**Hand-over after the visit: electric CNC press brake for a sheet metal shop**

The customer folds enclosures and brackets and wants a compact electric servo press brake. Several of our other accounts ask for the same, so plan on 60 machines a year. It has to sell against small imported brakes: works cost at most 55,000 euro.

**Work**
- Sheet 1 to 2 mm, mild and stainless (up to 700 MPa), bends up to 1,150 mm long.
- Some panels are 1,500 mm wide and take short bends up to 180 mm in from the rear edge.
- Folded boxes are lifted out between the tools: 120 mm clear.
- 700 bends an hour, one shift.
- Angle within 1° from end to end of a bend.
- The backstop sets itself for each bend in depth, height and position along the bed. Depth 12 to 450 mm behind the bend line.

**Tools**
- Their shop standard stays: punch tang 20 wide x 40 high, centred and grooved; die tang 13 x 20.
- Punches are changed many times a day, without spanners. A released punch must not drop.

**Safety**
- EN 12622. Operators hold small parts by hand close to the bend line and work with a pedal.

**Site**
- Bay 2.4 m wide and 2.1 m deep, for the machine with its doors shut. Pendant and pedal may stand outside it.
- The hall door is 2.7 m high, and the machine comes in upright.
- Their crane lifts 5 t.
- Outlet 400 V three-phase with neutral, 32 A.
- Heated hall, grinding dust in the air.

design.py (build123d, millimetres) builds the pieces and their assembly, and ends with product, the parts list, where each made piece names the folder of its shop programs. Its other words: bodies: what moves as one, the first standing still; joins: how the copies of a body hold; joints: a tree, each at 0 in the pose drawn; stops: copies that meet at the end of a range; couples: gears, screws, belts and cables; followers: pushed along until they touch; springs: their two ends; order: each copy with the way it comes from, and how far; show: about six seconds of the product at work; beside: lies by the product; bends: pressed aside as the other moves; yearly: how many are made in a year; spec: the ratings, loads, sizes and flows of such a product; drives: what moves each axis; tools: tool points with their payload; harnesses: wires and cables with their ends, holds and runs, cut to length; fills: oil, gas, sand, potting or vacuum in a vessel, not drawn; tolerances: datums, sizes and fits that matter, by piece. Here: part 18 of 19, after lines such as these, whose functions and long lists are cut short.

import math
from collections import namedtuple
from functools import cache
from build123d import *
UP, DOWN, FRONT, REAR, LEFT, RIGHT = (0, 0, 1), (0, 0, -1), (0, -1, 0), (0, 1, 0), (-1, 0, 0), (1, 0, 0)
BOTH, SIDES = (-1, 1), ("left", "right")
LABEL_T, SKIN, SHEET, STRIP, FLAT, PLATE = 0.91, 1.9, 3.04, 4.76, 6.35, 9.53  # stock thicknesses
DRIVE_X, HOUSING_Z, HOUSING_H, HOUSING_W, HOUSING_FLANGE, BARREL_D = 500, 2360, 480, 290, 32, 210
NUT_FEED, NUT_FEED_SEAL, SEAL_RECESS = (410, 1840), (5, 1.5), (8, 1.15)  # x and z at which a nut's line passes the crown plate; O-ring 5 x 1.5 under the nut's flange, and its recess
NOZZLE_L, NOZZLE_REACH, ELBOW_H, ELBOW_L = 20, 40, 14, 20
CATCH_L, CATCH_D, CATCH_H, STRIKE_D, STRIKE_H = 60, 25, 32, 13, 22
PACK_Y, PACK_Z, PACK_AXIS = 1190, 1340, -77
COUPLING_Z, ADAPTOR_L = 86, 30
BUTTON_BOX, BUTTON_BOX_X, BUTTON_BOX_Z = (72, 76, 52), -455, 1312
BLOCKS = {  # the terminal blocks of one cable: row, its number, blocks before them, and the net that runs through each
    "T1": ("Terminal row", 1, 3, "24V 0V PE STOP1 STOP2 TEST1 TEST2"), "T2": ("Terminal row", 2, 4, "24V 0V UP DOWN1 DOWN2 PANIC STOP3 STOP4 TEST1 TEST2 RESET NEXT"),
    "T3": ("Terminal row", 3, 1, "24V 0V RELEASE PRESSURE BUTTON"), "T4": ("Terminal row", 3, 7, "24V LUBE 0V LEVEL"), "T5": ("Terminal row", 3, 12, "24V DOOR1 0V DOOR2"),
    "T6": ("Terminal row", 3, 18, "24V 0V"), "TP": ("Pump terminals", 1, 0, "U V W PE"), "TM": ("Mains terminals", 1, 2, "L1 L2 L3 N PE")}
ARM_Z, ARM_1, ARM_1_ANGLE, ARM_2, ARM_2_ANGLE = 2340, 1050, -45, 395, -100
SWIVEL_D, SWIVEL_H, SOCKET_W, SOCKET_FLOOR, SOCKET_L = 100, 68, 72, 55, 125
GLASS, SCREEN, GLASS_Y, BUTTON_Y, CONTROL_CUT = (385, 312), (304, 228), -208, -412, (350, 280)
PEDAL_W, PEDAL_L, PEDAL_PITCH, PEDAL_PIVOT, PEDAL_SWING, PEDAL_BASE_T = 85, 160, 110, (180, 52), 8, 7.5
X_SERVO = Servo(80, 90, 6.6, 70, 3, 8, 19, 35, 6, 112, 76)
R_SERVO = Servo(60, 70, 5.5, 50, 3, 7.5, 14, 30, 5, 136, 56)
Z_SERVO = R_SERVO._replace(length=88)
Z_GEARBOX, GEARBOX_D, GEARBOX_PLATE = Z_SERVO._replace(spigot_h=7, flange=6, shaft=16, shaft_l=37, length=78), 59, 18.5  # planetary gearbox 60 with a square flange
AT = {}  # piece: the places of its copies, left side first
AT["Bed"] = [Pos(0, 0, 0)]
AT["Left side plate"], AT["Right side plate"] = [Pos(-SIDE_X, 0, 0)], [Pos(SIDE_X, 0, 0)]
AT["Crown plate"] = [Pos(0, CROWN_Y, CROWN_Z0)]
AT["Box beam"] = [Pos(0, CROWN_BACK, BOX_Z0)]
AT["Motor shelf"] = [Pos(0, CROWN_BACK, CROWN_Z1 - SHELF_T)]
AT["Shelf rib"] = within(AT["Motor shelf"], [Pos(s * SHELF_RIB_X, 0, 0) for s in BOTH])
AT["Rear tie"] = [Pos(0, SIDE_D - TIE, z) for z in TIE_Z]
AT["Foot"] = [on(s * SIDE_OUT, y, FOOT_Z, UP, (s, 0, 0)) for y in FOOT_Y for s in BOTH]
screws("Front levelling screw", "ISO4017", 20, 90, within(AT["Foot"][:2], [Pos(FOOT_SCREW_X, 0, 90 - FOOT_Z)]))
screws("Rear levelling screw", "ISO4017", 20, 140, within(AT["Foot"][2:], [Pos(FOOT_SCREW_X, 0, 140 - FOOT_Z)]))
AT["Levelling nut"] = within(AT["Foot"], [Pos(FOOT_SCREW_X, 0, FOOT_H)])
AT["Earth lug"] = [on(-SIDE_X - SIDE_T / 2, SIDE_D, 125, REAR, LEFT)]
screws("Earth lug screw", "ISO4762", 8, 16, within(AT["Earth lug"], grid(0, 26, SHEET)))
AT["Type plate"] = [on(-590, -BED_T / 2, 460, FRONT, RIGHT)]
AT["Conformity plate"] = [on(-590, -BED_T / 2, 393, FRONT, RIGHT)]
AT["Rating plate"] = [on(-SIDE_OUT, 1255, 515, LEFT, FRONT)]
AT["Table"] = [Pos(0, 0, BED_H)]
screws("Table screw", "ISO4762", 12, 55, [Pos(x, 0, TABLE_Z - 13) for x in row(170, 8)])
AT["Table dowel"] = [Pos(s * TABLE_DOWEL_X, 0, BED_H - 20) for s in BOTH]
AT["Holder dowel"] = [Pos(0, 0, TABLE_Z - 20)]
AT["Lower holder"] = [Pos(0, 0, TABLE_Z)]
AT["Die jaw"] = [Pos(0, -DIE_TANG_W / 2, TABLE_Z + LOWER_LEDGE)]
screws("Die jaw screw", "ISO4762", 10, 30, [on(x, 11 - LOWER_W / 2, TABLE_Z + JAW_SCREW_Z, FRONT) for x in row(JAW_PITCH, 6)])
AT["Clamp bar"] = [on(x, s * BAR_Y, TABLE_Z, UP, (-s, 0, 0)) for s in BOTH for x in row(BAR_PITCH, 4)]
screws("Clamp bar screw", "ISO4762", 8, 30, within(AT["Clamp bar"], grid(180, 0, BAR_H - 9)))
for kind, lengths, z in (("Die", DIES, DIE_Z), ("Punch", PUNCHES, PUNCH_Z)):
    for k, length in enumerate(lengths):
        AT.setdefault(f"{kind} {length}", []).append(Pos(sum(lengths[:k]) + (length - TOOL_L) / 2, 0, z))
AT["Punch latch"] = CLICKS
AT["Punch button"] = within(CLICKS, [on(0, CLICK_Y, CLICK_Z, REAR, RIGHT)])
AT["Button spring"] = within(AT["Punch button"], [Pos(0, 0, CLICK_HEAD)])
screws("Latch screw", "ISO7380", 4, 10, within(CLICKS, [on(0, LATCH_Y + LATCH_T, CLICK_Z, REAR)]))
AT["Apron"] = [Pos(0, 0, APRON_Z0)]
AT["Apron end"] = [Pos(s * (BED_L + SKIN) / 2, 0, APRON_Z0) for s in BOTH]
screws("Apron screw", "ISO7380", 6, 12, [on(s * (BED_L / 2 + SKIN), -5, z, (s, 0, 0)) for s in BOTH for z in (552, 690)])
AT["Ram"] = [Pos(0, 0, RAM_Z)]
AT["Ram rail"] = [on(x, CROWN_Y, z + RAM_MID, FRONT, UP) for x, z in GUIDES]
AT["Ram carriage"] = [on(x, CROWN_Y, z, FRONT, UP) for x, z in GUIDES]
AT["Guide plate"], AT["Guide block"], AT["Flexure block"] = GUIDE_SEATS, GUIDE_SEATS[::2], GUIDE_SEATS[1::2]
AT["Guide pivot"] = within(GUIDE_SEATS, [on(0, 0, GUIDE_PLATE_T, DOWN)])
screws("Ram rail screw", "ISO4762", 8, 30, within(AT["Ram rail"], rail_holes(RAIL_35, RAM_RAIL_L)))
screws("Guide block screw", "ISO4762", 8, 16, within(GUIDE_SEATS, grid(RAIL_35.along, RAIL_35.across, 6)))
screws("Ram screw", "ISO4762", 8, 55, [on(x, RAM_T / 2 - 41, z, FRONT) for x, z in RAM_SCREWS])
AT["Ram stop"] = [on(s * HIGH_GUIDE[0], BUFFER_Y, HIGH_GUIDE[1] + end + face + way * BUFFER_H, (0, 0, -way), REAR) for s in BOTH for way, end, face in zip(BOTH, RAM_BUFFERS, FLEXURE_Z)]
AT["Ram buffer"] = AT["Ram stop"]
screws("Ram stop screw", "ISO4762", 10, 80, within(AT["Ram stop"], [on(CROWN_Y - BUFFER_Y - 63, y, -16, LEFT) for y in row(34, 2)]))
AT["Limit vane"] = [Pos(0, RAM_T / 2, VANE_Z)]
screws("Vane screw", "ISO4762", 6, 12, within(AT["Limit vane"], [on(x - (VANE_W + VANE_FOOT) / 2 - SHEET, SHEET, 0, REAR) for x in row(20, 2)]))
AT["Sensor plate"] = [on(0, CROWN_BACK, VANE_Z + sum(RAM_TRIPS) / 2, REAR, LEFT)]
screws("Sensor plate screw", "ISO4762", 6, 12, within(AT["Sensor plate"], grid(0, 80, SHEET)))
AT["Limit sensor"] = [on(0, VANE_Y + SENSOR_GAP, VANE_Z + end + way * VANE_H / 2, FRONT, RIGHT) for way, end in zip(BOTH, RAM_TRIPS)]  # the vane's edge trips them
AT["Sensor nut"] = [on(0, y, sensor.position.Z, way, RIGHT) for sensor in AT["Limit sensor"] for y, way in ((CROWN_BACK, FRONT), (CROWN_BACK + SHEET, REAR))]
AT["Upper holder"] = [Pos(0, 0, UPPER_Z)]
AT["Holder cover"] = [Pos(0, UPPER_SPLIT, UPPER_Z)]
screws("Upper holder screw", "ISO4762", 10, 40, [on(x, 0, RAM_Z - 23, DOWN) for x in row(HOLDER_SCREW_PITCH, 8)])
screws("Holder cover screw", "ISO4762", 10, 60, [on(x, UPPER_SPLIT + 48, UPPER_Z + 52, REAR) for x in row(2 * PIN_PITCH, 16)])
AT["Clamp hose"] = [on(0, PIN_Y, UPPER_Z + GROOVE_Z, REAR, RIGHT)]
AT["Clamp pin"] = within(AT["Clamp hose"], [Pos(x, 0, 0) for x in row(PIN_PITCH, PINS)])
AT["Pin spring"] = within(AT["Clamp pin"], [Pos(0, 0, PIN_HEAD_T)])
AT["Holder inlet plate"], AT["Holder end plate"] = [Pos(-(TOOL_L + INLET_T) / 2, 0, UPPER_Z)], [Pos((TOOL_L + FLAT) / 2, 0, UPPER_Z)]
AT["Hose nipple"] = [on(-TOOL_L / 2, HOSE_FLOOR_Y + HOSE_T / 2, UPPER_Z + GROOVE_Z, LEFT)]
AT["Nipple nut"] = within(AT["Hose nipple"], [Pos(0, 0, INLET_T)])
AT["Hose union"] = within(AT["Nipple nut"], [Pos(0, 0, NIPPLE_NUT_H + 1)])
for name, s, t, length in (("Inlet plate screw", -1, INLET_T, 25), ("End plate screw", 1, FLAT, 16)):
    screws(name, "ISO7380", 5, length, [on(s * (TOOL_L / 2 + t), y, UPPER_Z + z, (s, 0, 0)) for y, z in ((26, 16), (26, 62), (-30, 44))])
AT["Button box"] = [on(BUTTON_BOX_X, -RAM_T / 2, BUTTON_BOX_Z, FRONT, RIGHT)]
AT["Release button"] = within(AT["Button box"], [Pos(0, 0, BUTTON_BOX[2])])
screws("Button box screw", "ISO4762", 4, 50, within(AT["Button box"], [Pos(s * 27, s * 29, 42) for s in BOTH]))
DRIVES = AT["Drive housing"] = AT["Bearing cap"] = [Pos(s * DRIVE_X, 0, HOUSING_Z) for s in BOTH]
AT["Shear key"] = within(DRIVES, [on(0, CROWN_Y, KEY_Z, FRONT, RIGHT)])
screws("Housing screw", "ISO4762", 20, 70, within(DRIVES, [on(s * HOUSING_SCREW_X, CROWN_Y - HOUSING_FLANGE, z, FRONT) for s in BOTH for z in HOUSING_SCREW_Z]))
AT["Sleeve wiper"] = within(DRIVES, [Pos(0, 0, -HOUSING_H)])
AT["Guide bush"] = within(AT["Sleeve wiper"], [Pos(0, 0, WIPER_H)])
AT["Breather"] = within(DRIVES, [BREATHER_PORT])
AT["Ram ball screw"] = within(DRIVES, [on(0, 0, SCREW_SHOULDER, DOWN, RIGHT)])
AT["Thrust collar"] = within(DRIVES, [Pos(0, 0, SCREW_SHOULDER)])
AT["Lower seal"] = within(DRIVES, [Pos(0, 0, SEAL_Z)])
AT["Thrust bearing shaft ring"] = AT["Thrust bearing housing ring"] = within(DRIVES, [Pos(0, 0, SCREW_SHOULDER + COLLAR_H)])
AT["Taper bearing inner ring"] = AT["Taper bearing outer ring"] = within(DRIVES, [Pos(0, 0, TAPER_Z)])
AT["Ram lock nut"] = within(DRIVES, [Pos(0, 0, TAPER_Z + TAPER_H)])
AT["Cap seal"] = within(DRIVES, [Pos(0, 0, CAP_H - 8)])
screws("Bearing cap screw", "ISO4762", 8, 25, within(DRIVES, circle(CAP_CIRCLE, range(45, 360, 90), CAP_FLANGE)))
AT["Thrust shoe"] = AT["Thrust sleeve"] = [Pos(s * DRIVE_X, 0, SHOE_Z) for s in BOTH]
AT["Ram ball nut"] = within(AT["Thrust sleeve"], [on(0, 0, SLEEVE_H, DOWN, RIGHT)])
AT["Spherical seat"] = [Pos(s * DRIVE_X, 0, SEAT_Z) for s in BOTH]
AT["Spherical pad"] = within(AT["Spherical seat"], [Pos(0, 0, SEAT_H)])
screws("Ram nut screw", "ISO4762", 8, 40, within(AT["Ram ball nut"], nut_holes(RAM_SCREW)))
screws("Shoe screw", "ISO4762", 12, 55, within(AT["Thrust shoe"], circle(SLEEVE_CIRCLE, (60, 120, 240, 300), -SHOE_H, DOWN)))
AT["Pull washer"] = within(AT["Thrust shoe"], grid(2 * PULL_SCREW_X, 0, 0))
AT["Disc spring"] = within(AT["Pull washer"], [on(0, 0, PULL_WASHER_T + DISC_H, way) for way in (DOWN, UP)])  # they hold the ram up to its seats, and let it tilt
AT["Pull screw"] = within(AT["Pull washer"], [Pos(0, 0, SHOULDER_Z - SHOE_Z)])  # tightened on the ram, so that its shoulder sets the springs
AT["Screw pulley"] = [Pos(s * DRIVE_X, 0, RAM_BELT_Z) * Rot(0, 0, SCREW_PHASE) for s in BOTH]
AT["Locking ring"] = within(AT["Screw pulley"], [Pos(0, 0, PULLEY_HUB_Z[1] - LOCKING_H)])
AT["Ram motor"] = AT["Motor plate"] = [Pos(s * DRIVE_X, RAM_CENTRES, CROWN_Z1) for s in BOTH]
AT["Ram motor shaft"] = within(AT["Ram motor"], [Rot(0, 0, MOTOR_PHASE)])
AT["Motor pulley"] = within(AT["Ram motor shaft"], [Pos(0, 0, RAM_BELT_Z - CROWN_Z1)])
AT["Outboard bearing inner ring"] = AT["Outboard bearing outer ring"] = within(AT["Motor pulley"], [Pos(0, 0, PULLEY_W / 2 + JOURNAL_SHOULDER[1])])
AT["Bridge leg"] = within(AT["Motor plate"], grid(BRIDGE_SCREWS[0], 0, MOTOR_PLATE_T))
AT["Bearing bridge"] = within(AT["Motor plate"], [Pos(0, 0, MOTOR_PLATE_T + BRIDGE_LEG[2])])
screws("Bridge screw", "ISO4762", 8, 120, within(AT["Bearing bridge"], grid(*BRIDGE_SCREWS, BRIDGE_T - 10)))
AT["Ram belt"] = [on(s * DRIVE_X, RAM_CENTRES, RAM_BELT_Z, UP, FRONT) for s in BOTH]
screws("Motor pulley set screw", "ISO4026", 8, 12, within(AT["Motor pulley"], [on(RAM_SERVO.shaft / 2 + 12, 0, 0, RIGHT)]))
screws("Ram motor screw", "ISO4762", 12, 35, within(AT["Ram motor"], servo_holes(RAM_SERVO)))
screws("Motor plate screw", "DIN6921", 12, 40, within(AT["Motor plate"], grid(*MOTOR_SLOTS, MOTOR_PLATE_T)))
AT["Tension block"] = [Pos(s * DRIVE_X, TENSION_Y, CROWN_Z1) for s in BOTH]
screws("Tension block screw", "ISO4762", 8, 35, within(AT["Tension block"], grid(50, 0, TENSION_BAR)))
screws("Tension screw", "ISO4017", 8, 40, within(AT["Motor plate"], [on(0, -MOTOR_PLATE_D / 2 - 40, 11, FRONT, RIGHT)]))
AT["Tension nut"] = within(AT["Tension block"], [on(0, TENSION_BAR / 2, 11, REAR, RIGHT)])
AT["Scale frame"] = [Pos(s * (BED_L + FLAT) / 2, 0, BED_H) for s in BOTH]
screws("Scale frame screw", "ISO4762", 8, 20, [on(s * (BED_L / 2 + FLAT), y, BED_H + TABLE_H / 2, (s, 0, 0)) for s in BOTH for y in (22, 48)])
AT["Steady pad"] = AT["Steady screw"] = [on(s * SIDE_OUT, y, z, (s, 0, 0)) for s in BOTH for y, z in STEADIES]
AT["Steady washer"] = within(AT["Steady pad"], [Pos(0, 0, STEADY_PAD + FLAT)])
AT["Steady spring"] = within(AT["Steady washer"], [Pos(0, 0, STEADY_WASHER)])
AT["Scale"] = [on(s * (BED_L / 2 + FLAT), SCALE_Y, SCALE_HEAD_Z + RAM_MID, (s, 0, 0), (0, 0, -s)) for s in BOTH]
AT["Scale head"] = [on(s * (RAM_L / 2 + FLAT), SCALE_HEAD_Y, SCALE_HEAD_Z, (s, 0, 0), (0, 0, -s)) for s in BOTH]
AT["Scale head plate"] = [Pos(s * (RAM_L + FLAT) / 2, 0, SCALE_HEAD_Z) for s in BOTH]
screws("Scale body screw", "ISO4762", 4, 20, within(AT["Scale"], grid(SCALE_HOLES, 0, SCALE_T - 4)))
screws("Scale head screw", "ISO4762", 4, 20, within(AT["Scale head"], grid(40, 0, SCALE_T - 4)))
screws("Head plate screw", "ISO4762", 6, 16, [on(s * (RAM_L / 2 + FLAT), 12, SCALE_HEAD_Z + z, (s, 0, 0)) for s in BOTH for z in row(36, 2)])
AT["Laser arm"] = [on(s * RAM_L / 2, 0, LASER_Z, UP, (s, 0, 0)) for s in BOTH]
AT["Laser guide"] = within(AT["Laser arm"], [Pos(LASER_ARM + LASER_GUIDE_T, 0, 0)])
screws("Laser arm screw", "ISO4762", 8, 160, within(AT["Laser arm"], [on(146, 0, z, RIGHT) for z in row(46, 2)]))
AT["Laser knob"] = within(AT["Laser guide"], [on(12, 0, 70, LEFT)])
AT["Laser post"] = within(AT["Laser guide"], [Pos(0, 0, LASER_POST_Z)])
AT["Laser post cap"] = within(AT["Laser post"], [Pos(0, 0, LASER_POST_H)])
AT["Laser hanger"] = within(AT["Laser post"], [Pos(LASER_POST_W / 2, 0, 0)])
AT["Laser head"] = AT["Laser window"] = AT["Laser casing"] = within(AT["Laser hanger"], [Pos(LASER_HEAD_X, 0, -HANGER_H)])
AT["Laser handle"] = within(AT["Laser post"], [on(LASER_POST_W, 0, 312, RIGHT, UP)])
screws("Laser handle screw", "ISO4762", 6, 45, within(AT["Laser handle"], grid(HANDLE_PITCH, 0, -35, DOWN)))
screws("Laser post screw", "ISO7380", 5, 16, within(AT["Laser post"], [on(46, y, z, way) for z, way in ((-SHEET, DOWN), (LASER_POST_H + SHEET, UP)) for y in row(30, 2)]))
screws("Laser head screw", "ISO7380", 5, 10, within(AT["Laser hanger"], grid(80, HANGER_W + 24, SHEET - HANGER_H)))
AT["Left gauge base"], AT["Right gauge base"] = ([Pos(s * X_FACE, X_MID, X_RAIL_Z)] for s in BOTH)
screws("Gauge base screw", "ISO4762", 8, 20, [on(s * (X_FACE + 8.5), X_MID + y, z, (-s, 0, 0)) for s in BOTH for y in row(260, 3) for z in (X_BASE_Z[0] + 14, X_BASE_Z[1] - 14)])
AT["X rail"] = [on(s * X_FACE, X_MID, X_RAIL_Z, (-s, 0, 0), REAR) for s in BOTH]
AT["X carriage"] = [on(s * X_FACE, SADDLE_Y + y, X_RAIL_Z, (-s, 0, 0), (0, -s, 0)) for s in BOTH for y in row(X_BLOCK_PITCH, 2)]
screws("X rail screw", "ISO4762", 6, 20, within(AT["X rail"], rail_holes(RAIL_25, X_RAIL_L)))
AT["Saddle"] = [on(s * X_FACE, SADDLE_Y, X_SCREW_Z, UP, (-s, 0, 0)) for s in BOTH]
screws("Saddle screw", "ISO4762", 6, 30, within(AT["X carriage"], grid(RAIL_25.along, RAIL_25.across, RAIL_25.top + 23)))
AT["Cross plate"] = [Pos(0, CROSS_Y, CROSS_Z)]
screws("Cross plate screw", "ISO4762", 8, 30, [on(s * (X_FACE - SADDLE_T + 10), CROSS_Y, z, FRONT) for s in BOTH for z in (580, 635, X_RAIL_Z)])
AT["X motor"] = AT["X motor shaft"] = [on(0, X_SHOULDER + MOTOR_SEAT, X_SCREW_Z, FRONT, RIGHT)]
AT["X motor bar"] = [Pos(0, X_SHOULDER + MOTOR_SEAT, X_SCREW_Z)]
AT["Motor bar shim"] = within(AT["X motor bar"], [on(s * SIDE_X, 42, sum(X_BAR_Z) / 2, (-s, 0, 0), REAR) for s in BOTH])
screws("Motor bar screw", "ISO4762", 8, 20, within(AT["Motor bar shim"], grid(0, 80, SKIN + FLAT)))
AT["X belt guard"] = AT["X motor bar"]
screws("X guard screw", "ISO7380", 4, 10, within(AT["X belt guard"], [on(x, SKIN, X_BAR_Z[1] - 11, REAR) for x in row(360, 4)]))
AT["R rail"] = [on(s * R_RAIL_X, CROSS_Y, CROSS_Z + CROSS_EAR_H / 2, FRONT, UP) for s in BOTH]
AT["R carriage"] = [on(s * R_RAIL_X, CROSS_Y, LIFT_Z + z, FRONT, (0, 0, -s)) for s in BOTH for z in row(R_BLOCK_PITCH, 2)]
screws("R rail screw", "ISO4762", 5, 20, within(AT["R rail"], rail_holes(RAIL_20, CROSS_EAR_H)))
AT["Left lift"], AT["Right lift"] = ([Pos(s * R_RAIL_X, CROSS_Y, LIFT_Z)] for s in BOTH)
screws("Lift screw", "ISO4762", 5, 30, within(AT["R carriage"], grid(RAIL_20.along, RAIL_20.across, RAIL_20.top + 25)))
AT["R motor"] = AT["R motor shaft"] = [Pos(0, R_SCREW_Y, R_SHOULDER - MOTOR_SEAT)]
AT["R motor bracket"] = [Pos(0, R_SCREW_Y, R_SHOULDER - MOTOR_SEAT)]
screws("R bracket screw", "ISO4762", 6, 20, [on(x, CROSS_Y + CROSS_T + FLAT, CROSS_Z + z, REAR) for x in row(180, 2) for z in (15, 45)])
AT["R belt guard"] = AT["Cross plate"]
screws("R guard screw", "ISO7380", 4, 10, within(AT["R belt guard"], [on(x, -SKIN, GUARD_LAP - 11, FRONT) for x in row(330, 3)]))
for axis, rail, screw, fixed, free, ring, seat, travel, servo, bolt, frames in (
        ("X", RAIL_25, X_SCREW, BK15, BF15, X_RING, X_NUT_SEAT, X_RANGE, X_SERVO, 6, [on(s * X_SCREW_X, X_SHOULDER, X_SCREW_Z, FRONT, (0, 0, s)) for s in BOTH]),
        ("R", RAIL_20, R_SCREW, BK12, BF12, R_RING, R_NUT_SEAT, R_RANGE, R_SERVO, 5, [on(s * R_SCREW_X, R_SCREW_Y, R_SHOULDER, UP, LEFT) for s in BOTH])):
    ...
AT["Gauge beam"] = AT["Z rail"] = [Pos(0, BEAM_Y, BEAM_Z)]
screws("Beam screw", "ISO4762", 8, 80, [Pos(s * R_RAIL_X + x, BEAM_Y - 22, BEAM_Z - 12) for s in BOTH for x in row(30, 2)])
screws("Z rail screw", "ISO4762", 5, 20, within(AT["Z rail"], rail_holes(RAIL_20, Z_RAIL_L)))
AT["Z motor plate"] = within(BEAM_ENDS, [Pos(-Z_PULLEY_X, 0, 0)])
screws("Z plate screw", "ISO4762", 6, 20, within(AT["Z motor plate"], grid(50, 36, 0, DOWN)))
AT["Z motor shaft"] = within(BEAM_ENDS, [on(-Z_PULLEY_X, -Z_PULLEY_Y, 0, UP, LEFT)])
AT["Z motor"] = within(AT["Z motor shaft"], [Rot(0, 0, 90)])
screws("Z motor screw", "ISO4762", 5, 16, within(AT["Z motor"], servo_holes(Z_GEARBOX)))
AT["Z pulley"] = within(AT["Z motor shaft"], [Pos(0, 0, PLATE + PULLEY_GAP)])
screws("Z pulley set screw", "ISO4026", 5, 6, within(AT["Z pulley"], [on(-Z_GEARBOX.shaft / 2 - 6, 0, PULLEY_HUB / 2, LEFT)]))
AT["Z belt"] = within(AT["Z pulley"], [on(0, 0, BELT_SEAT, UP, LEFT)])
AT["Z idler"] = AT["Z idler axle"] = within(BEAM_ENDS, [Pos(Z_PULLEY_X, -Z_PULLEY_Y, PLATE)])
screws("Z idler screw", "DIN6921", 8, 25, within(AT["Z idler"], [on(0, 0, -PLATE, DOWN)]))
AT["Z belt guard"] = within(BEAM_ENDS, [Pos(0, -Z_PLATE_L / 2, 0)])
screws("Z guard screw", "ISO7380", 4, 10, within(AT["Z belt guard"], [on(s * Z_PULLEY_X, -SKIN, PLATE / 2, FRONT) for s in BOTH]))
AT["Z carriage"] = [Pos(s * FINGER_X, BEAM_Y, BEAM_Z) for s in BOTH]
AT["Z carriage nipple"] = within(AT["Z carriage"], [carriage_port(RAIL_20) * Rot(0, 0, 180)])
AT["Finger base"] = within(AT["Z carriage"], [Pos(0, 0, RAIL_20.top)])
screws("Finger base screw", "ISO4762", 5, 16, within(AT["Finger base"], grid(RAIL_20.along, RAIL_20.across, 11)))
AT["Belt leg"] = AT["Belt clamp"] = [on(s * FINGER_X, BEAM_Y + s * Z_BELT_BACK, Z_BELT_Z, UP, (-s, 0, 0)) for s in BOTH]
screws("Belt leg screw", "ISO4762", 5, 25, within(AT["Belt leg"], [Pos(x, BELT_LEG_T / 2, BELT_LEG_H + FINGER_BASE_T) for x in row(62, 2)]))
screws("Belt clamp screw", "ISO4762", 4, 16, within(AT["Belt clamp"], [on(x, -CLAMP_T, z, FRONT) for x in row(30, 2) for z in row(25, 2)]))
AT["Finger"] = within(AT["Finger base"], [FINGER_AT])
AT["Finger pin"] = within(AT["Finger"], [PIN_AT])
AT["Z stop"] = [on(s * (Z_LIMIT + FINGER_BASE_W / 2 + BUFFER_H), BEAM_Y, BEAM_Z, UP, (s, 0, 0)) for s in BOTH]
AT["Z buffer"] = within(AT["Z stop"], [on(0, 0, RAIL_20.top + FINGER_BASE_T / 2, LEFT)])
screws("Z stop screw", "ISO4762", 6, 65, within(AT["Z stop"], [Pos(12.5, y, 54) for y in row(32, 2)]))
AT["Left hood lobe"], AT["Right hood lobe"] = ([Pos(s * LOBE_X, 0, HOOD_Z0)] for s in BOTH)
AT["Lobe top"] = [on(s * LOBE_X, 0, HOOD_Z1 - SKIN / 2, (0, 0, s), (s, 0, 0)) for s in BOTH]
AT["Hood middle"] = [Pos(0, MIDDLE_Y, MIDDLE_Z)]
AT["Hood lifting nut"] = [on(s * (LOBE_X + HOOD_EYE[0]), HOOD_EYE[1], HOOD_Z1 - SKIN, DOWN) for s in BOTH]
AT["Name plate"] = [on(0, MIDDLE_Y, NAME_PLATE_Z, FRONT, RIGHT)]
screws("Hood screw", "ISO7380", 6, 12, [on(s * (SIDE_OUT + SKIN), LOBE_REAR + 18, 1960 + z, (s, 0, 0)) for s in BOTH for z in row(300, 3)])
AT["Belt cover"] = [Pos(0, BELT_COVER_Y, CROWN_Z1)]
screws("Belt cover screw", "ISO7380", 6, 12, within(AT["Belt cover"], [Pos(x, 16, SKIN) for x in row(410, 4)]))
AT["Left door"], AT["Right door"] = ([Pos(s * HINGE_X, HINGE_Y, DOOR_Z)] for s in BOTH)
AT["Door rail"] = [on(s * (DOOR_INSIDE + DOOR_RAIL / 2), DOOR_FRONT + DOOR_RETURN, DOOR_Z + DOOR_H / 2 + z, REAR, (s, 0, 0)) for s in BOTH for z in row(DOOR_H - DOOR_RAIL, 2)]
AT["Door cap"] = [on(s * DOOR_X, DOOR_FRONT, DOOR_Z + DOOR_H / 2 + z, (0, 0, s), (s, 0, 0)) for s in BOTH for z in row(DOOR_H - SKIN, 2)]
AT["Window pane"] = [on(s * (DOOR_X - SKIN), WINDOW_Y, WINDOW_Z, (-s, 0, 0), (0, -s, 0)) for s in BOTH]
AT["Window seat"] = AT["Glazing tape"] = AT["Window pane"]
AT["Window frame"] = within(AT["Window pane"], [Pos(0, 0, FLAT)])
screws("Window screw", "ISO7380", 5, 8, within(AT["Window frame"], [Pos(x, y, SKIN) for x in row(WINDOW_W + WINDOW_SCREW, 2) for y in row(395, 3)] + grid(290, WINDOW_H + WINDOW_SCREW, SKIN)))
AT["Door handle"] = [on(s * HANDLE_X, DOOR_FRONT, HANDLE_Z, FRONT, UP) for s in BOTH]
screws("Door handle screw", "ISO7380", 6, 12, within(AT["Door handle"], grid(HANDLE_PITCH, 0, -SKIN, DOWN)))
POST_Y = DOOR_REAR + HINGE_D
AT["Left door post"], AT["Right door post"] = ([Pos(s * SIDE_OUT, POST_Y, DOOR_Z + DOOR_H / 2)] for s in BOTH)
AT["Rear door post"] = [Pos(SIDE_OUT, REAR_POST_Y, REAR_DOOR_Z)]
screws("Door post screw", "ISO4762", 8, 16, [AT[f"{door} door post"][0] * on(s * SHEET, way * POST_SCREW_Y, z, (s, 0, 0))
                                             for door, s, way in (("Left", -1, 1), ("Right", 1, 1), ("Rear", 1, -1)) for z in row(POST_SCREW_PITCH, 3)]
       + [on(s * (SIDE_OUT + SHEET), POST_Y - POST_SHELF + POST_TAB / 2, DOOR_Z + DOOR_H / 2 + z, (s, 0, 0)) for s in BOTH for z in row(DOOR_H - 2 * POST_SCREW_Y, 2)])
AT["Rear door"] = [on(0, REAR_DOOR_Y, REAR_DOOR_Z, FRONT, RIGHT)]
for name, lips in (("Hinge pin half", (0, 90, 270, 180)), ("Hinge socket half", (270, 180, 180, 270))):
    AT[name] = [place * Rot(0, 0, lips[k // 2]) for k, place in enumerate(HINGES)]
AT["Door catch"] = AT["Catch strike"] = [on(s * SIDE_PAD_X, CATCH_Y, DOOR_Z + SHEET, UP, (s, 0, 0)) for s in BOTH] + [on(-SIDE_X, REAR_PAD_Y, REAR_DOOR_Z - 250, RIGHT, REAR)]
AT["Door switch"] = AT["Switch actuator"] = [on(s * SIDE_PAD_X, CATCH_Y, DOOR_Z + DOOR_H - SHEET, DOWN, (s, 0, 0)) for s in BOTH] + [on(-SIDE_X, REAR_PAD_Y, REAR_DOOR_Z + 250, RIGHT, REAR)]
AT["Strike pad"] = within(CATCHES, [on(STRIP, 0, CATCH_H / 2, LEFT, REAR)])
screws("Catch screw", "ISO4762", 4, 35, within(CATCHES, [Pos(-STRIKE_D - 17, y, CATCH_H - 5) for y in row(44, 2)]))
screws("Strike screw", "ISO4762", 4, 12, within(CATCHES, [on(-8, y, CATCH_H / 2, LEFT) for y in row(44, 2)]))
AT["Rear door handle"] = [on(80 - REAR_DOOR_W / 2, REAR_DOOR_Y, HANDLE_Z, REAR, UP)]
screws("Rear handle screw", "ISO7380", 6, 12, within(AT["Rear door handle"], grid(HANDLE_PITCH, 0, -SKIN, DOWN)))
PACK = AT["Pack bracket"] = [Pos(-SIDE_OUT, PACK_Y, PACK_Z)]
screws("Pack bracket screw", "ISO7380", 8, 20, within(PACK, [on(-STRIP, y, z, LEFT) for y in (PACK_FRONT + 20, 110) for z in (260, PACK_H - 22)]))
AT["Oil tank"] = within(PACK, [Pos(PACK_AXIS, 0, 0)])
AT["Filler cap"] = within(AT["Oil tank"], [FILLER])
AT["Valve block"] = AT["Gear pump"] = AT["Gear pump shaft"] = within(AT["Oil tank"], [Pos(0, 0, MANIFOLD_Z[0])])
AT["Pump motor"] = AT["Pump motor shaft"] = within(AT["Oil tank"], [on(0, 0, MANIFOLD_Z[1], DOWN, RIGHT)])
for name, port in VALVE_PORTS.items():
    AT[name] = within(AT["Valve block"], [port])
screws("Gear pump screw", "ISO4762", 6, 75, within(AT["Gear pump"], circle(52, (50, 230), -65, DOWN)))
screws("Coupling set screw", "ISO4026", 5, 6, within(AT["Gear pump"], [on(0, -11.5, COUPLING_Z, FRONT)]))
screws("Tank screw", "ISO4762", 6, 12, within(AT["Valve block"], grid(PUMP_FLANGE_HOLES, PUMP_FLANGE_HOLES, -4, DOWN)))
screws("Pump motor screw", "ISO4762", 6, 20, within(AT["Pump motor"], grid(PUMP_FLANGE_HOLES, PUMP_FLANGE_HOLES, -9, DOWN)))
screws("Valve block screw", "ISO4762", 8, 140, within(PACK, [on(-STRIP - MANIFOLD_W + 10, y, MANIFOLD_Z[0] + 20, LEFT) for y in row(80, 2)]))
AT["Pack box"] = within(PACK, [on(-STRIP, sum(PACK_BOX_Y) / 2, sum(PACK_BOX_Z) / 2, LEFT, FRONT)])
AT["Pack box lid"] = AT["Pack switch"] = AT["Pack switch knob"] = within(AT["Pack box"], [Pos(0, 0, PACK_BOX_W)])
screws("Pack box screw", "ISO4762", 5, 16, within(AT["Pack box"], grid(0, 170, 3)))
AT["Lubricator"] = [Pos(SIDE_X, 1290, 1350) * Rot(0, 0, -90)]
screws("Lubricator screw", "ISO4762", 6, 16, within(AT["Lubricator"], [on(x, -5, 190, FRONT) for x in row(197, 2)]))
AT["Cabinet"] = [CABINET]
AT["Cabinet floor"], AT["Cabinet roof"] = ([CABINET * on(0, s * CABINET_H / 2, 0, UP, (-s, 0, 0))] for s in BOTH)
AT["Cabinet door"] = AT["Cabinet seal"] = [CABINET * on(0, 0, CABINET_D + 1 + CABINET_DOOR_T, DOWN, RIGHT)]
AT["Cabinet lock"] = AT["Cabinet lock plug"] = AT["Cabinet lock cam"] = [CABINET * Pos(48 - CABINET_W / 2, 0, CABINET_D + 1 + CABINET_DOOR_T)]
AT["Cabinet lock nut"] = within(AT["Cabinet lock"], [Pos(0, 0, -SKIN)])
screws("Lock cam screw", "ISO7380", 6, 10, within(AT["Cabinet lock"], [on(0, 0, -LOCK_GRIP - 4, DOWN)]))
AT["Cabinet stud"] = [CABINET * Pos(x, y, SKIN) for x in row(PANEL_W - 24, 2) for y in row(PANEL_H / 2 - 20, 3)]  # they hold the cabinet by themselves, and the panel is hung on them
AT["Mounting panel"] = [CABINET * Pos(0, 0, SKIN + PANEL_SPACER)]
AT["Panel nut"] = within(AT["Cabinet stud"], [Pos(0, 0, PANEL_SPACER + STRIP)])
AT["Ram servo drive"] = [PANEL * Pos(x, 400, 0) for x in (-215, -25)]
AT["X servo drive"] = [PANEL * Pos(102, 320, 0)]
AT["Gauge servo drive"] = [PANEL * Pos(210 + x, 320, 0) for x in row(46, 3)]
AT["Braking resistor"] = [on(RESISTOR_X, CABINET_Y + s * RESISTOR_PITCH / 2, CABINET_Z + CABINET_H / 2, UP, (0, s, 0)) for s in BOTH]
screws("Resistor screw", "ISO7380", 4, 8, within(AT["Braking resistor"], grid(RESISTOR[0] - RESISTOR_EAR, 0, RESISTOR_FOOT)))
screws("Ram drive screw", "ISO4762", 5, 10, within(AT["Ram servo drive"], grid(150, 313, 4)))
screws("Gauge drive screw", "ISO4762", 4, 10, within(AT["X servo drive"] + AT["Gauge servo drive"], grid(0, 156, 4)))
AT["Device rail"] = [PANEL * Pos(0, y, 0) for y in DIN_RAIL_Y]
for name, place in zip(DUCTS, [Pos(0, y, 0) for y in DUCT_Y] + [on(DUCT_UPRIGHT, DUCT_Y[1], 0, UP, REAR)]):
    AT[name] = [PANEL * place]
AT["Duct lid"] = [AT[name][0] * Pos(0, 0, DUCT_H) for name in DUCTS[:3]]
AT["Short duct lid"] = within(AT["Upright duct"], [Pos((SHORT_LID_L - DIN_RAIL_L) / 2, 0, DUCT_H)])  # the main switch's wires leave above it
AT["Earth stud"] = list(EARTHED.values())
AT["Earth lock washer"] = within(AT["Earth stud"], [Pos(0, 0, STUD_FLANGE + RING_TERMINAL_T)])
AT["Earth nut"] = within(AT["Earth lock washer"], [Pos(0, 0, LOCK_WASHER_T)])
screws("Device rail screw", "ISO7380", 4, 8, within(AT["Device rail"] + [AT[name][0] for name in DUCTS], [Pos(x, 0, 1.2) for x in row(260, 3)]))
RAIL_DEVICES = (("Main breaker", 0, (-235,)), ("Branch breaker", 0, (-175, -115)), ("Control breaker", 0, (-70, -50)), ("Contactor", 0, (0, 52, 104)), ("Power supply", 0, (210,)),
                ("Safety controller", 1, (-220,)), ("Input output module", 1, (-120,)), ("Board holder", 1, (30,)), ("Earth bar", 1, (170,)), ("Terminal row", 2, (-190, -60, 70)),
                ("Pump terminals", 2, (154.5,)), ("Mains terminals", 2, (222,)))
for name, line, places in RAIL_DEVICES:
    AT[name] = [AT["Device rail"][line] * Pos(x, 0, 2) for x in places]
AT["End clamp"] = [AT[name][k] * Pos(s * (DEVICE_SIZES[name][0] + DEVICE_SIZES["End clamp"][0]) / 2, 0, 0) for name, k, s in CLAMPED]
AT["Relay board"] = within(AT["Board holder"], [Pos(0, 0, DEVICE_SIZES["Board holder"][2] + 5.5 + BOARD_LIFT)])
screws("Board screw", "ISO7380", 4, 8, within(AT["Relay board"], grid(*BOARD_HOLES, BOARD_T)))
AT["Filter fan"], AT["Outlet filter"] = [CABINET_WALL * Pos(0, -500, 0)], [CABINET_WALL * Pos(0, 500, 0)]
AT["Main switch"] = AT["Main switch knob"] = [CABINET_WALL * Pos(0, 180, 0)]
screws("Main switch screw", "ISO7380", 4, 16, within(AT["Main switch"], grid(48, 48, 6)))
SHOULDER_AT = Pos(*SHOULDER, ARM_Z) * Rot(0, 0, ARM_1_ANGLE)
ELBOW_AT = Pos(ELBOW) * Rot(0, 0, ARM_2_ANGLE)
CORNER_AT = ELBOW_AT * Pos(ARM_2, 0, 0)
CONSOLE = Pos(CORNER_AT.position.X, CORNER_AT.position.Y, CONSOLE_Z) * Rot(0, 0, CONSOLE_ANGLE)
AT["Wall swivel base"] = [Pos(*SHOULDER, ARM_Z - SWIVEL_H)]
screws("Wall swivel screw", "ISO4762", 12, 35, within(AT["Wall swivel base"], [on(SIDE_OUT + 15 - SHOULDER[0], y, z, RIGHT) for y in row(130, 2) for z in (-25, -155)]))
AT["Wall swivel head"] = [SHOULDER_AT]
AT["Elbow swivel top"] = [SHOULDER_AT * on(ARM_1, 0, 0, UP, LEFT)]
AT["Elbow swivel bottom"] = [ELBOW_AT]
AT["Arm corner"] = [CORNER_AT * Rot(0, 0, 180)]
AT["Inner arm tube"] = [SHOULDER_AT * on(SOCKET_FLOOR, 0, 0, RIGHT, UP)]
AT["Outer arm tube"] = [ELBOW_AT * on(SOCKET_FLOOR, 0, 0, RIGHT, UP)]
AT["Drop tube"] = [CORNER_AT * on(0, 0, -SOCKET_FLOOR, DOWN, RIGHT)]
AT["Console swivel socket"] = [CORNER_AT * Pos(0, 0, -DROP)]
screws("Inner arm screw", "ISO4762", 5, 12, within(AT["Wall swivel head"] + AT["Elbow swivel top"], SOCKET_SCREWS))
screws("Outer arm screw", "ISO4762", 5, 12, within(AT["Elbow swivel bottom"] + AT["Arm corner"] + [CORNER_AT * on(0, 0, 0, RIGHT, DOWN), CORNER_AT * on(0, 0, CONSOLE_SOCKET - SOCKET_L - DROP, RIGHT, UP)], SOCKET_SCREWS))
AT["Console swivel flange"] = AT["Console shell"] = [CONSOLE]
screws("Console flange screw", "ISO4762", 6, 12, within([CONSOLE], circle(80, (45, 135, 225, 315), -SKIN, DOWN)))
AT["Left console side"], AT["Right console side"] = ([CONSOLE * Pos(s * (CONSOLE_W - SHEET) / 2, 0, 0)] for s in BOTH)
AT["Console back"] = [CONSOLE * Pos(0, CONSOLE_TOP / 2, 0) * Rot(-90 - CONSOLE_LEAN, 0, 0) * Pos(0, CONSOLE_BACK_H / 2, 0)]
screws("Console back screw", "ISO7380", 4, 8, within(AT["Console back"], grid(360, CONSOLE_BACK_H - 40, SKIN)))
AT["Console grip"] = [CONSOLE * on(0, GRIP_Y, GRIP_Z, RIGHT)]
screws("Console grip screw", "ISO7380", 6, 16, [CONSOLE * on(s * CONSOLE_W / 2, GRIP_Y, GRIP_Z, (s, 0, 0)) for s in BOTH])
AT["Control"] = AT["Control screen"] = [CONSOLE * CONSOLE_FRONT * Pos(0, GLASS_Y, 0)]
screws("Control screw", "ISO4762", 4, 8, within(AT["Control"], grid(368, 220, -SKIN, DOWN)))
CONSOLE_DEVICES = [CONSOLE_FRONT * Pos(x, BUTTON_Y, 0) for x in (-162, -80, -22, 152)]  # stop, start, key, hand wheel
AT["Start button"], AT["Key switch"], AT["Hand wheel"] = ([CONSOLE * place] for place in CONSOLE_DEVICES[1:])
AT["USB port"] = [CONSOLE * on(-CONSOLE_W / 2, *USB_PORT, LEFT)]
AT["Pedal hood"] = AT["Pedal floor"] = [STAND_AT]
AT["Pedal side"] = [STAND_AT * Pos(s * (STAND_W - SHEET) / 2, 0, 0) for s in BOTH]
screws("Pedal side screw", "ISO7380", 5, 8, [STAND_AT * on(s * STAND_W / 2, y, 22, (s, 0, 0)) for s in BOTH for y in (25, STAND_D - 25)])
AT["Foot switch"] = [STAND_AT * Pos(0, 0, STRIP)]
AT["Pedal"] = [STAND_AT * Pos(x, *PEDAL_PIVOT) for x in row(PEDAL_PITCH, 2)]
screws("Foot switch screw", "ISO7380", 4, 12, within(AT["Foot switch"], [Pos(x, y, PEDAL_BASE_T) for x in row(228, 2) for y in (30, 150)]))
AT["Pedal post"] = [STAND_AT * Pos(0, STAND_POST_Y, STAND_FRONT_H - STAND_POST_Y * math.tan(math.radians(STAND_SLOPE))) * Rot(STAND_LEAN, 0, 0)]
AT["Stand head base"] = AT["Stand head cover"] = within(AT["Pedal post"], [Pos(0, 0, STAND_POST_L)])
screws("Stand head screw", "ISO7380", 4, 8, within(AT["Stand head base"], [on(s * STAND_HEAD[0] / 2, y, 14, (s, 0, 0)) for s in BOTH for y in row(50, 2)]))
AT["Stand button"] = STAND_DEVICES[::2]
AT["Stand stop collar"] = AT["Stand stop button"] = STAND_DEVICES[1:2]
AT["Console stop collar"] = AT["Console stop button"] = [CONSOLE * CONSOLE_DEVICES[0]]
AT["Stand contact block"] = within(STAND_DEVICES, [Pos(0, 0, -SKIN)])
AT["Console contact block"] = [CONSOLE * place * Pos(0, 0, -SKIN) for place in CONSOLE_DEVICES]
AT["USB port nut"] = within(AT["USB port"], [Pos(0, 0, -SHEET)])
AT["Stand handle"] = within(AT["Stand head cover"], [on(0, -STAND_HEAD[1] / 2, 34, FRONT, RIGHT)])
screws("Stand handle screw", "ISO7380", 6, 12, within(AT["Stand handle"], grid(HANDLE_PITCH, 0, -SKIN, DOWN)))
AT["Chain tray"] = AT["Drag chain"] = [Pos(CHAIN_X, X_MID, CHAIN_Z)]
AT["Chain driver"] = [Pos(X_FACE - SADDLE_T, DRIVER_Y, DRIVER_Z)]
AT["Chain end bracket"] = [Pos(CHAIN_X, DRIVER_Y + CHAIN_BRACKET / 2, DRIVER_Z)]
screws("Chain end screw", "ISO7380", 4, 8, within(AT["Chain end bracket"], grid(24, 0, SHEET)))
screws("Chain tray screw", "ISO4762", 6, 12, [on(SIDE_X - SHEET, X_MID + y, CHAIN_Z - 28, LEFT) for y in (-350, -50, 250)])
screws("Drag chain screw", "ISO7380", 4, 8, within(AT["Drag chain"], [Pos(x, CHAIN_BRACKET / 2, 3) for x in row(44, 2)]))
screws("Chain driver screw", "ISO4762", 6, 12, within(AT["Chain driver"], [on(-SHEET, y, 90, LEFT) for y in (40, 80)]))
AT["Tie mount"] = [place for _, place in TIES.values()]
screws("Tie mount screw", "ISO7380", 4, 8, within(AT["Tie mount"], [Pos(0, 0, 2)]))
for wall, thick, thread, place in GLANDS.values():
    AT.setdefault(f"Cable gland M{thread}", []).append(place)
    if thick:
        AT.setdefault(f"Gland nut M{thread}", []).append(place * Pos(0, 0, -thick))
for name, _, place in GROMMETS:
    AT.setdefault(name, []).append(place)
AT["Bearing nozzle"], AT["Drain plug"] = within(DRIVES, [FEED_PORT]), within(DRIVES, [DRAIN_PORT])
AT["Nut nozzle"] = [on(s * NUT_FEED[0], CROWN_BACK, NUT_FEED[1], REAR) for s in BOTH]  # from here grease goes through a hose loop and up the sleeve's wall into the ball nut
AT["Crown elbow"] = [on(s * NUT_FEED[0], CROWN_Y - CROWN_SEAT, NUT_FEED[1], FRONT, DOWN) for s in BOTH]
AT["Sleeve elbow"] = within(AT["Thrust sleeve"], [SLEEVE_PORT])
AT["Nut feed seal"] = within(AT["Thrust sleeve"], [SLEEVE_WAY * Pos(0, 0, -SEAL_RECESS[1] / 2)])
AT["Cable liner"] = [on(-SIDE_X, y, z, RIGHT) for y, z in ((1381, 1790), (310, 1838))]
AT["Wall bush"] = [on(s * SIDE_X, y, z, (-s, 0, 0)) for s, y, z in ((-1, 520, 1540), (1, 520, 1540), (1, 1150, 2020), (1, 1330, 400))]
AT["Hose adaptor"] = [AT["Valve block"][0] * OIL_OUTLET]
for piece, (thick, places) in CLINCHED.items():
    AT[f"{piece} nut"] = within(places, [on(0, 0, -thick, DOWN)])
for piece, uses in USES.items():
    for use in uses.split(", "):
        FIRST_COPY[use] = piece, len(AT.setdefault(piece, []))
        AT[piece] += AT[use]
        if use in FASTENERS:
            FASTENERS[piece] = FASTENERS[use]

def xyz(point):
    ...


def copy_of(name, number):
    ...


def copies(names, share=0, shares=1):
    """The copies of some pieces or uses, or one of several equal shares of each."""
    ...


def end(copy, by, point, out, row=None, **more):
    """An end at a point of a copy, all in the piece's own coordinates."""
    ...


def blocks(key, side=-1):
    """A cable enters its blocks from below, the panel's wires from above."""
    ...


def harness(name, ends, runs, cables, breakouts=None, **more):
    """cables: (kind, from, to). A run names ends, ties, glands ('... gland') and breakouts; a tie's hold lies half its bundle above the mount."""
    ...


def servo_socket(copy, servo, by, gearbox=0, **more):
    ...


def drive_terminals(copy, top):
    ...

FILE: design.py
harness("Gauge", {
    "X drive": drive_terminals("X servo drive-1", 66), **{f"{axis} drive": drive_terminals(f"Gauge servo drive-{k + 1}", 66) for k, axis in enumerate(("R", "Z1", "Z2"))},
    "X plug": servo_socket("X motor-1", X_SERVO, "M17 8", exit=list(RIGHT)), "R plug": servo_socket("R motor-1", R_SERVO, "M17 8"),
    **{f"Z{n} plug": servo_socket(f"Z motor-{n}", Z_SERVO, "M17 8", Z_GEARBOX.length) for n in (1, 2)}},
    [*([f"{axis} drive", 278, f"{axis} gland", length, "roof"] for axis, length in (("X", 250), ("R", 255), ("Z1", 270), ("Z2", 295))),
     {"cover": "ties", "via": ["roof", 325, [670, 1150, 2020], [590, 1150, 1950], "gauge 0", 422, "gauge 1", 442, "gauge 2", 442, "gauge 3", 600, [620, 1110, 350], [605, 950, 320], "chain 0"]},
     {"via": ["chain 0", 715, "chain 1"], "chain": True}, ["chain 1", 520, [600, 605, 476], [595, 635, 515], [545, 635, 548], [440, 570, 605], [360, 520, 636], "cross"],
     ["gauge 2", 535, [590, 1130, 740], [470, 1085, 640], "X motor", 340, "X plug"], ["cross", 510, [90, 570, 600], [10, 640, 470], "R plug"],
     ["cross", 730, [20, 530, 680], [-130, 490, 850], "Z1", 260, "Z1 plug"], ["cross", 540, [90, 520, 770], "Z2", 275, [390, 520, 850], "Z2 plug"]],
    [("gauge motor", f"{axis} drive", f"{axis} plug") for axis in ("X", "R", "Z1", "Z2")], {"roof": ((715, 1150, 2020), LEFT)})
harness("Rear", {
    **{key: blocks(key) for key in ("T3", "T4", "T5", "TP")},
    **{key: end("Pack box lid-1", "ferrule", (0, y, 0), DOWN, REAR, pitch=5.5) for key, y in (("pack", 2), ("pump", 42))},
    "lubricator": end("Lubricator-1", "M12 4", (-30, -70, 250), UP), "rear door": end("Door switch-3", "M8 4", (-27, CATCH_L / 2, CATCH_H / 2), REAR, keyed="length")},
    [*([key, 165, "fan"] for key in ("T3", "T4", "T5")), ["TP", 190, "fan"], ["box", 120, "pack"], ["box", 120, "pump"],
     {"cover": "ties", "via": ["fan", 94, "rear gland", 700, [790, 1170, 390], [770, 1300, 390], [690, 1330, 400], [630, 1335, 405], [595, 1390, 490], "rear 0", 357, "rear 1", 352, "rear 2", 357, "rear 3"]},
     ["rear 3", 355, [600, 1395, 1820], "rear 4", 422, "rear 5", 422, "rear 6", 300, [-640, 1381, 1790], "box"],
     ["rear 6", 440, [-590, 1390, 1770], "rear door tie", 182, "rear door"], ["rear 3", 235, [615, 1380, 1745], "lubricator"]],
    [("pack", "T3", "pack"), ("pump", "TP", "pump"), ("signal", "T4", "lubricator"), ("rear door", "T5", "rear door")], {"fan": ((775, 1100, 580), DOWN), "box": ((-700, 1381, 1790), LEFT)})
harness("Button", {"box": end("Pack box-1", "M8 4", (-15, -112.5, 28), FRONT), "release": end("Button box-1", "lead", (0, BUTTON_BOX[1] / 2 + 32, BUTTON_BOX[2] / 2), REAR)},
        [["box", 1075, [-725, 1392, PACK_Z], [-730, 1356, 1165], [-730, 1215, 1026], "button 0", 435, [-730, POST_Y, 1010], "button 1", 670, [-760, 450, 1270], [-805, 300, 1250], [-810, 150, 1250], "button 2",
          455, [-775, -55, 1285], [-697, -52, 1319], [-597, -50, 1377], [-500, -50, 1420], "release"]], [("button", "box", "release")])
harness("Pedal", {"T": blocks("T2"), "pedal": end("Foot switch-1", "ferrule", (0, PEDAL_PIVOT[0] + 20, 40), REAR, UP, pitch=3)},
        [["T", 255, "pedal gland", 2375, [785, 950, 150], [790, 800, 6], [785, 400, 5], [795, 69, 5], [861, -107, 5], [1016, -348, 5], [1160, -526, 5], [1220, -700, 15], "stand gland", 111, "pedal"]], [("pedal", "T", "pedal")])
harness("Mains", {"T": blocks("TM"), "mains": {"by": "open", "at": [860, 1450, 7], "out": list(FRONT)}}, [["T", 290, "mains gland", 645, [860, 1240, 120], "mains"]], [("mains", "T", "mains")])
harness("Oil", {"pump": end("Hose adaptor-1", "fitting", (0, 0, ADAPTOR_L), UP), "clamp": end("Hose union-1", "fitting", (0, 0, ADAPTOR_L), UP)},
        [["pump", 1380, [-765, 1368, 1550], [-798, 1392, PACK_Z], [-800, 1341, 1166], [-800, 1221, 935], [-795, 1082, 791], "hose 0", 435, [-735, POST_Y, 660], "hose 1",
          827, [-745, 430, 1050], [-785, 270, 1180], [-790, 70, 1200], "clamp"]], [("oil", "pump", "clamp")])
harness("Lubrication", {**{f"outlet {n}": end("Lubricator-1", "fitting", (40 + x, y, 250), UP) for n, (x, y) in enumerate(((-10, -40), (-10, -60), (10, -40), (10, -60)), 1)},
                        **{f"{kind.lower()} {n}": end(f"{kind} nozzle-{n}", "fitting", (0, 0, reach + NOZZLE_L), UP) for kind, reach in (("Nut", 0), ("Bearing", NOZZLE_REACH)) for n in (1, 2)}},
        [*([f"outlet {n}", 128, "riser"] for n in range(1, 5)), {"cover": "ties", "via": ["riser", 190, "lube 0", 465, [635, 1240, 2090], "lube 1", 502, "lube 2"]},
         ["lube 2", 720, [625, 270, 2090], [570, 215, 2010], [440, 225, 1880], "nut 2"], ["lube 2", 480, [630, 280, 2160], [595, 225, 2205], [510, 225, 2250], "bearing 2"],
         ["lube 2", 725, [625, 250, 2120], [520, 190, 2110], "lube 3", 402, "lube 4"],
         ["lube 4", 460, [-330, 190, 2070], [-400, 225, 1900], "nut 1"], ["lube 4", 440, [-380, 190, 2140], [-490, 225, 2220], "bearing 1"]],
        [("lubricant", f"outlet {n}", point) for n, point in enumerate(("nut 1", "bearing 1", "nut 2", "bearing 2"), 1)], {"riser": ((615, 1250, 1720), UP)})
for n, s in enumerate(BOTH, 1):  # a hanging loop follows the ram
    harness(f"Nut feed {n}", {key: end(copy_of(f"{key.title()} elbow", n), "fitting", (ELBOW_L, 0, ELBOW_H), RIGHT) for key in ("crown", "sleeve")},
            [["crown", 335, [s * NUT_FEED[0], 104, 1670], [s * (NUT_FEED[0] + DRIVE_X) / 2, 101, 1610], "sleeve"]], [("lubricant", "crown", "sleeve")], after=copy_of("Crown elbow", n))
harness("Pump", {"box": end("Pack box-1", "lead", (41, 60, 12), RIGHT), "pump": end("Pump motor-1", "lead", (38, 75, -60), RIGHT)},
        [["box", 300, [-698, 1200, 1810], [-698, 1130, 1770], "pump"]], [("pump", "box", "pump")])
harness("Valve", {"box": end("Pack box-1", "lead", (41, -20, 95), RIGHT), "valve": end("Release valve-1", "M8 4", (0, 20, 40), REAR, keyed="length")}, [["box", 95, "valve"]], [("signal", "box", "valve")])
harness("Pressure", {"box": end("Pack box-1", "lead", (-5, -112.5, 100), FRONT), "pressure": end("Pressure switch-1", "M8 4", (0, 0, 70), UP, keyed="length")}, [["box", 80, "pressure"]], [("signal", "box", "pressure")])

harness("Pendant", {"T": blocks("T1"), "module": end("Input output module-1", "M12 4", (-25, 0, 80.5), UP, fitted_in_place=True),
                    **{key: end("Control-1", by, (x, -50, -50), DOWN, exit=xyz(AT["Control"][0].y_axis.direction)) for key, by, x in (("control", "M17 7", 20), ("bus", "M12 4", -20))}},
        [["T", 235, [730, 770, 660], "pendant 1", 582, "pendant 0"], ["module", 525, [885, 850, 1060], [790, 740, 1170], "pendant 0"], ["console", 165, "control"], ["console", 165, "bus"],
         ["pendant 0", 480, "pendant gland", 2880,
          *(xyz((frame * Pos(x, 0, z)).position) for frame, x, z in ((SHOULDER_AT, 0, -210), (SHOULDER_AT, -5, -70), (SHOULDER_AT, 15, -5), (SHOULDER_AT, 90, 5), (SHOULDER_AT, ARM_1 - 90, 5), (SHOULDER_AT, ARM_1 - 15, -5),
                                                                     (ELBOW_AT, 0, SWIVEL_H), (ELBOW_AT, 15, 5), (ELBOW_AT, 90, -5), (CORNER_AT, -70, 5), (CORNER_AT, -5, -15), (CORNER_AT, 0, -90), (CONSOLE, 0, 20))), "console"]],
        [("pendant", "T", "control"), ("bus", "module", "bus")], after="Control screw-1")


def wires(nets):
    """nets: (name, wire, amps, the ends that it links in turn); a terminal block takes its own net, and other pins are numbered as their nets come. Gives the wires and each end's count of pins."""
    found, pins = [], {}
    pin = lambda key, net: f"{key}.{BLOCKS[key][-1].split().index(net) + 1 if key in BLOCKS else pins[key]}"
    for names, wire, amps, linked in nets:
        for net in names.split():
            for key in linked.split():
                pins[key] = pins.get(key, 0) + 1
            found += [[net, pin(a, net), pin(b, net), wire, amps] for a, b in zip(linked.split(), linked.split()[1:])]
    return found, pins


SIGNAL, SUPPLY = "0.5 mm2 blue", "1 mm2 blue"
for k, nets in enumerate(("STOP1 TEST1 STOP2 TEST2", "24V START", "24V KEY", "24V 0V A B")):
    harness(f"Console {k + 1}", {"control": end("Control-1", "ferrule", (CONSOLE_DEVICES[k].position.X, 1 - CONTROL_CUT[1] / 2, -27), FRONT, RIGHT, pitch=5),
                                 "block": end(f"Console contact block-{k + 1}", "ferrule", (0, 19, -25), REAR, RIGHT, pitch=5)},
            [["control", 38, "block"]], [], wires=wires([(nets, SIGNAL, 0.1, "control block")])[0], after="Control screw-1")
harness("Service", {"control": end("Control-1", "USB-A", (-110, -90, -50), DOWN, REAR, exit=xyz(-AT["Control"][0].x_axis.direction)), "port": end("USB port-1", "lead", (0, 0, -13), DOWN)},
        [["control", 150, "port"]], [("service", "control", "port")], after="Control screw-1")
harness("Stand", {"switch": end("Foot switch-1", "ferrule", (0, PEDAL_PIVOT[0], PEDAL_PIVOT[1] - STRIP + 14), UP, REAR, pitch=3), "stop": end("Stand contact block-2", "ferrule", (0, 0, -34), DOWN, RIGHT, pitch=5),
                  **{key: end(f"Stand contact block-{2 + s}", "ferrule", (-15 * s, 0, -28), (-s, 0, 0), REAR, pitch=5) for s, key in zip(BOTH, ("reset", "next"))}},
        [{"via": ["switch", 740, xyz(AT["Pedal post"][0].position), "neck"], "cover": "sleeve"}, ["neck", 65, "stop"], ["neck", 95, "reset"], ["neck", 95, "next"]], [],
        {"neck": (xyz((AT["Stand head base"][0] * Pos(0, 0, -50)).position), UP)},
        wires=wires([("STOP1 TEST1 STOP2 TEST2", SIGNAL, 0.1, "switch stop"), ("24V RESET", SIGNAL, 0.1, "switch reset"), ("24V NEXT", SIGNAL, 0.1, "switch next")])[0], after="Pedal side screw-4")

# On the mounting panel a name ends in + for a device's upper terminals and in - for its lower ones; terminal blocks go by their own names
PANEL_UNITS = {**dict(zip("Q1 Q2 Q3 F1 F2 K1 K2 K3 G S IO B E".split(), copies(", ".join(name for name, _, _ in RAIL_DEVICES)))),
               **dict(zip("Y2 Y1 X R Z1 Z2".split(), copies("Ram servo drive, X servo drive, Gauge servo drive")))}
PANEL_WIRES, PANEL_PINS = wires([
    ("L1 L2 L3", "6 mm2 black", 21, "TM Q0-"), ("1L1 1L2 1L3", "6 mm2 black", 21, "Q0+ Q3+ Q2+ Q1+"), ("2L1 2L2 2L3", "6 mm2 black", 18, "Q1- K1-"), ("3L1 3L2 3L3", "6 mm2 black", 18, "K1+ K2+"),
    ("4L1 4L2 4L3", "6 mm2 black", 18, "K2- Y1- Y2-"), ("5L1", "1.5 mm2 black", 4, "Q2- X-"), ("5L2", "1.5 mm2 black", 2, "Q2- R-"), ("5L3", "1.5 mm2 black", 2, "Q2- Z2- Z1-"),
    ("6L1 6L2 6L3", "1.5 mm2 black", 1.5, "Q3- K3- G-"), ("U V W", "1.5 mm2 black", 0.6, "K3+ TP"), ("N", "1.5 mm2 light blue", 4, "TM Z2- Z1- R- X-"),
    *(("PE", f"{size} mm2 green-yellow", 0, f"{side} {unit}") for size, side, units in ((6, "E-", "TM"), (1.5, "E-", "TP T1"), (6, "E+", "Y2- Y1-"), (1.5, "E+", "X- R- Z1- Z2- G-")) for unit in units.split()),
    ("+24", "2.5 mm2 blue", 10.1, "G+ F2+ F1+"), ("24V", SUPPLY, 5, "F1- S+ IO+ J7 T6 T5 T4 T3 T2 T1"),
    ("24VF", SUPPLY, 1.6, "F2- Y1- Y2-"), ("24VF", SUPPLY, 3.5, "F2- K1-"), ("24VK", SUPPLY, 3.5, "K1+ K2+"), ("24VB", SUPPLY, 3.5, "K2- J1"), ("24VB", SUPPLY, 0.1, "J8 S+"),
    ("0V", "2.5 mm2 blue", 9, "Y2- Y1- X- R- Z1- Z2- G+ K3+ K2+ K1+ S+ IO+ J1 T6 T5 T4 T2 T1"), ("BUS+ BUS-", "0.25 mm2 screened twisted violet", 0.1, "S- IO- Z2- Z1- R- X- Y1- Y2-"),
    ("STO1 STO2", SIGNAL, 0.2, "S+ Z2- Z1- R- X- Y1- Y2-"), ("K1", SIGNAL, 0.2, "S+ K1-"), ("K2", SIGNAL, 0.2, "S+ K2-"), ("K3", SIGNAL, 0.2, "IO+ K3-"), ("OPEN", SIGNAL, 0.1, "IO+ J2"), ("BRAKES", SIGNAL, 0.1, "S+ J2"),
    ("HALT", SIGNAL, 0.1, "S+ Y1- Y2-"), ("BACK1", SIGNAL, 0.1, "S+ K1+"), ("BACK2", SIGNAL, 0.1, "K1- K2-"), ("BACK3", SIGNAL, 0.1, "K2+ S+"),
    ("BRAKE1", SUPPLY, 1.5, "J3 Y1- S+"), ("0V", SUPPLY, 1.5, "J3 Y1-"), ("BRAKE2", SUPPLY, 1.5, "J4 Y2- S+"), ("0V", SUPPLY, 1.5, "J4 Y2-"),
    ("BRAKE3 0V", SUPPLY, 0.4, "J5 R-"), ("RELEASE 0V", SUPPLY, 0.8, "J6 T3"),
    ("STOP1 STOP2", SIGNAL, 0.1, "T1 S-"), ("TEST1 TEST2", SIGNAL, 0.1, "S- T1 T2"), ("STOP3 STOP4 DOWN1 DOWN2 PANIC", SIGNAL, 0.1, "T2 S-"), ("DOOR1 DOOR2", SIGNAL, 0.1, "T5 S-"),
    ("UP RESET NEXT", SIGNAL, 0.1, "T2 IO-"), ("PRESSURE BUTTON", SIGNAL, 1, "T3 IO-"), ("LEVEL LUBE", SIGNAL, 1, "T4 IO-")])
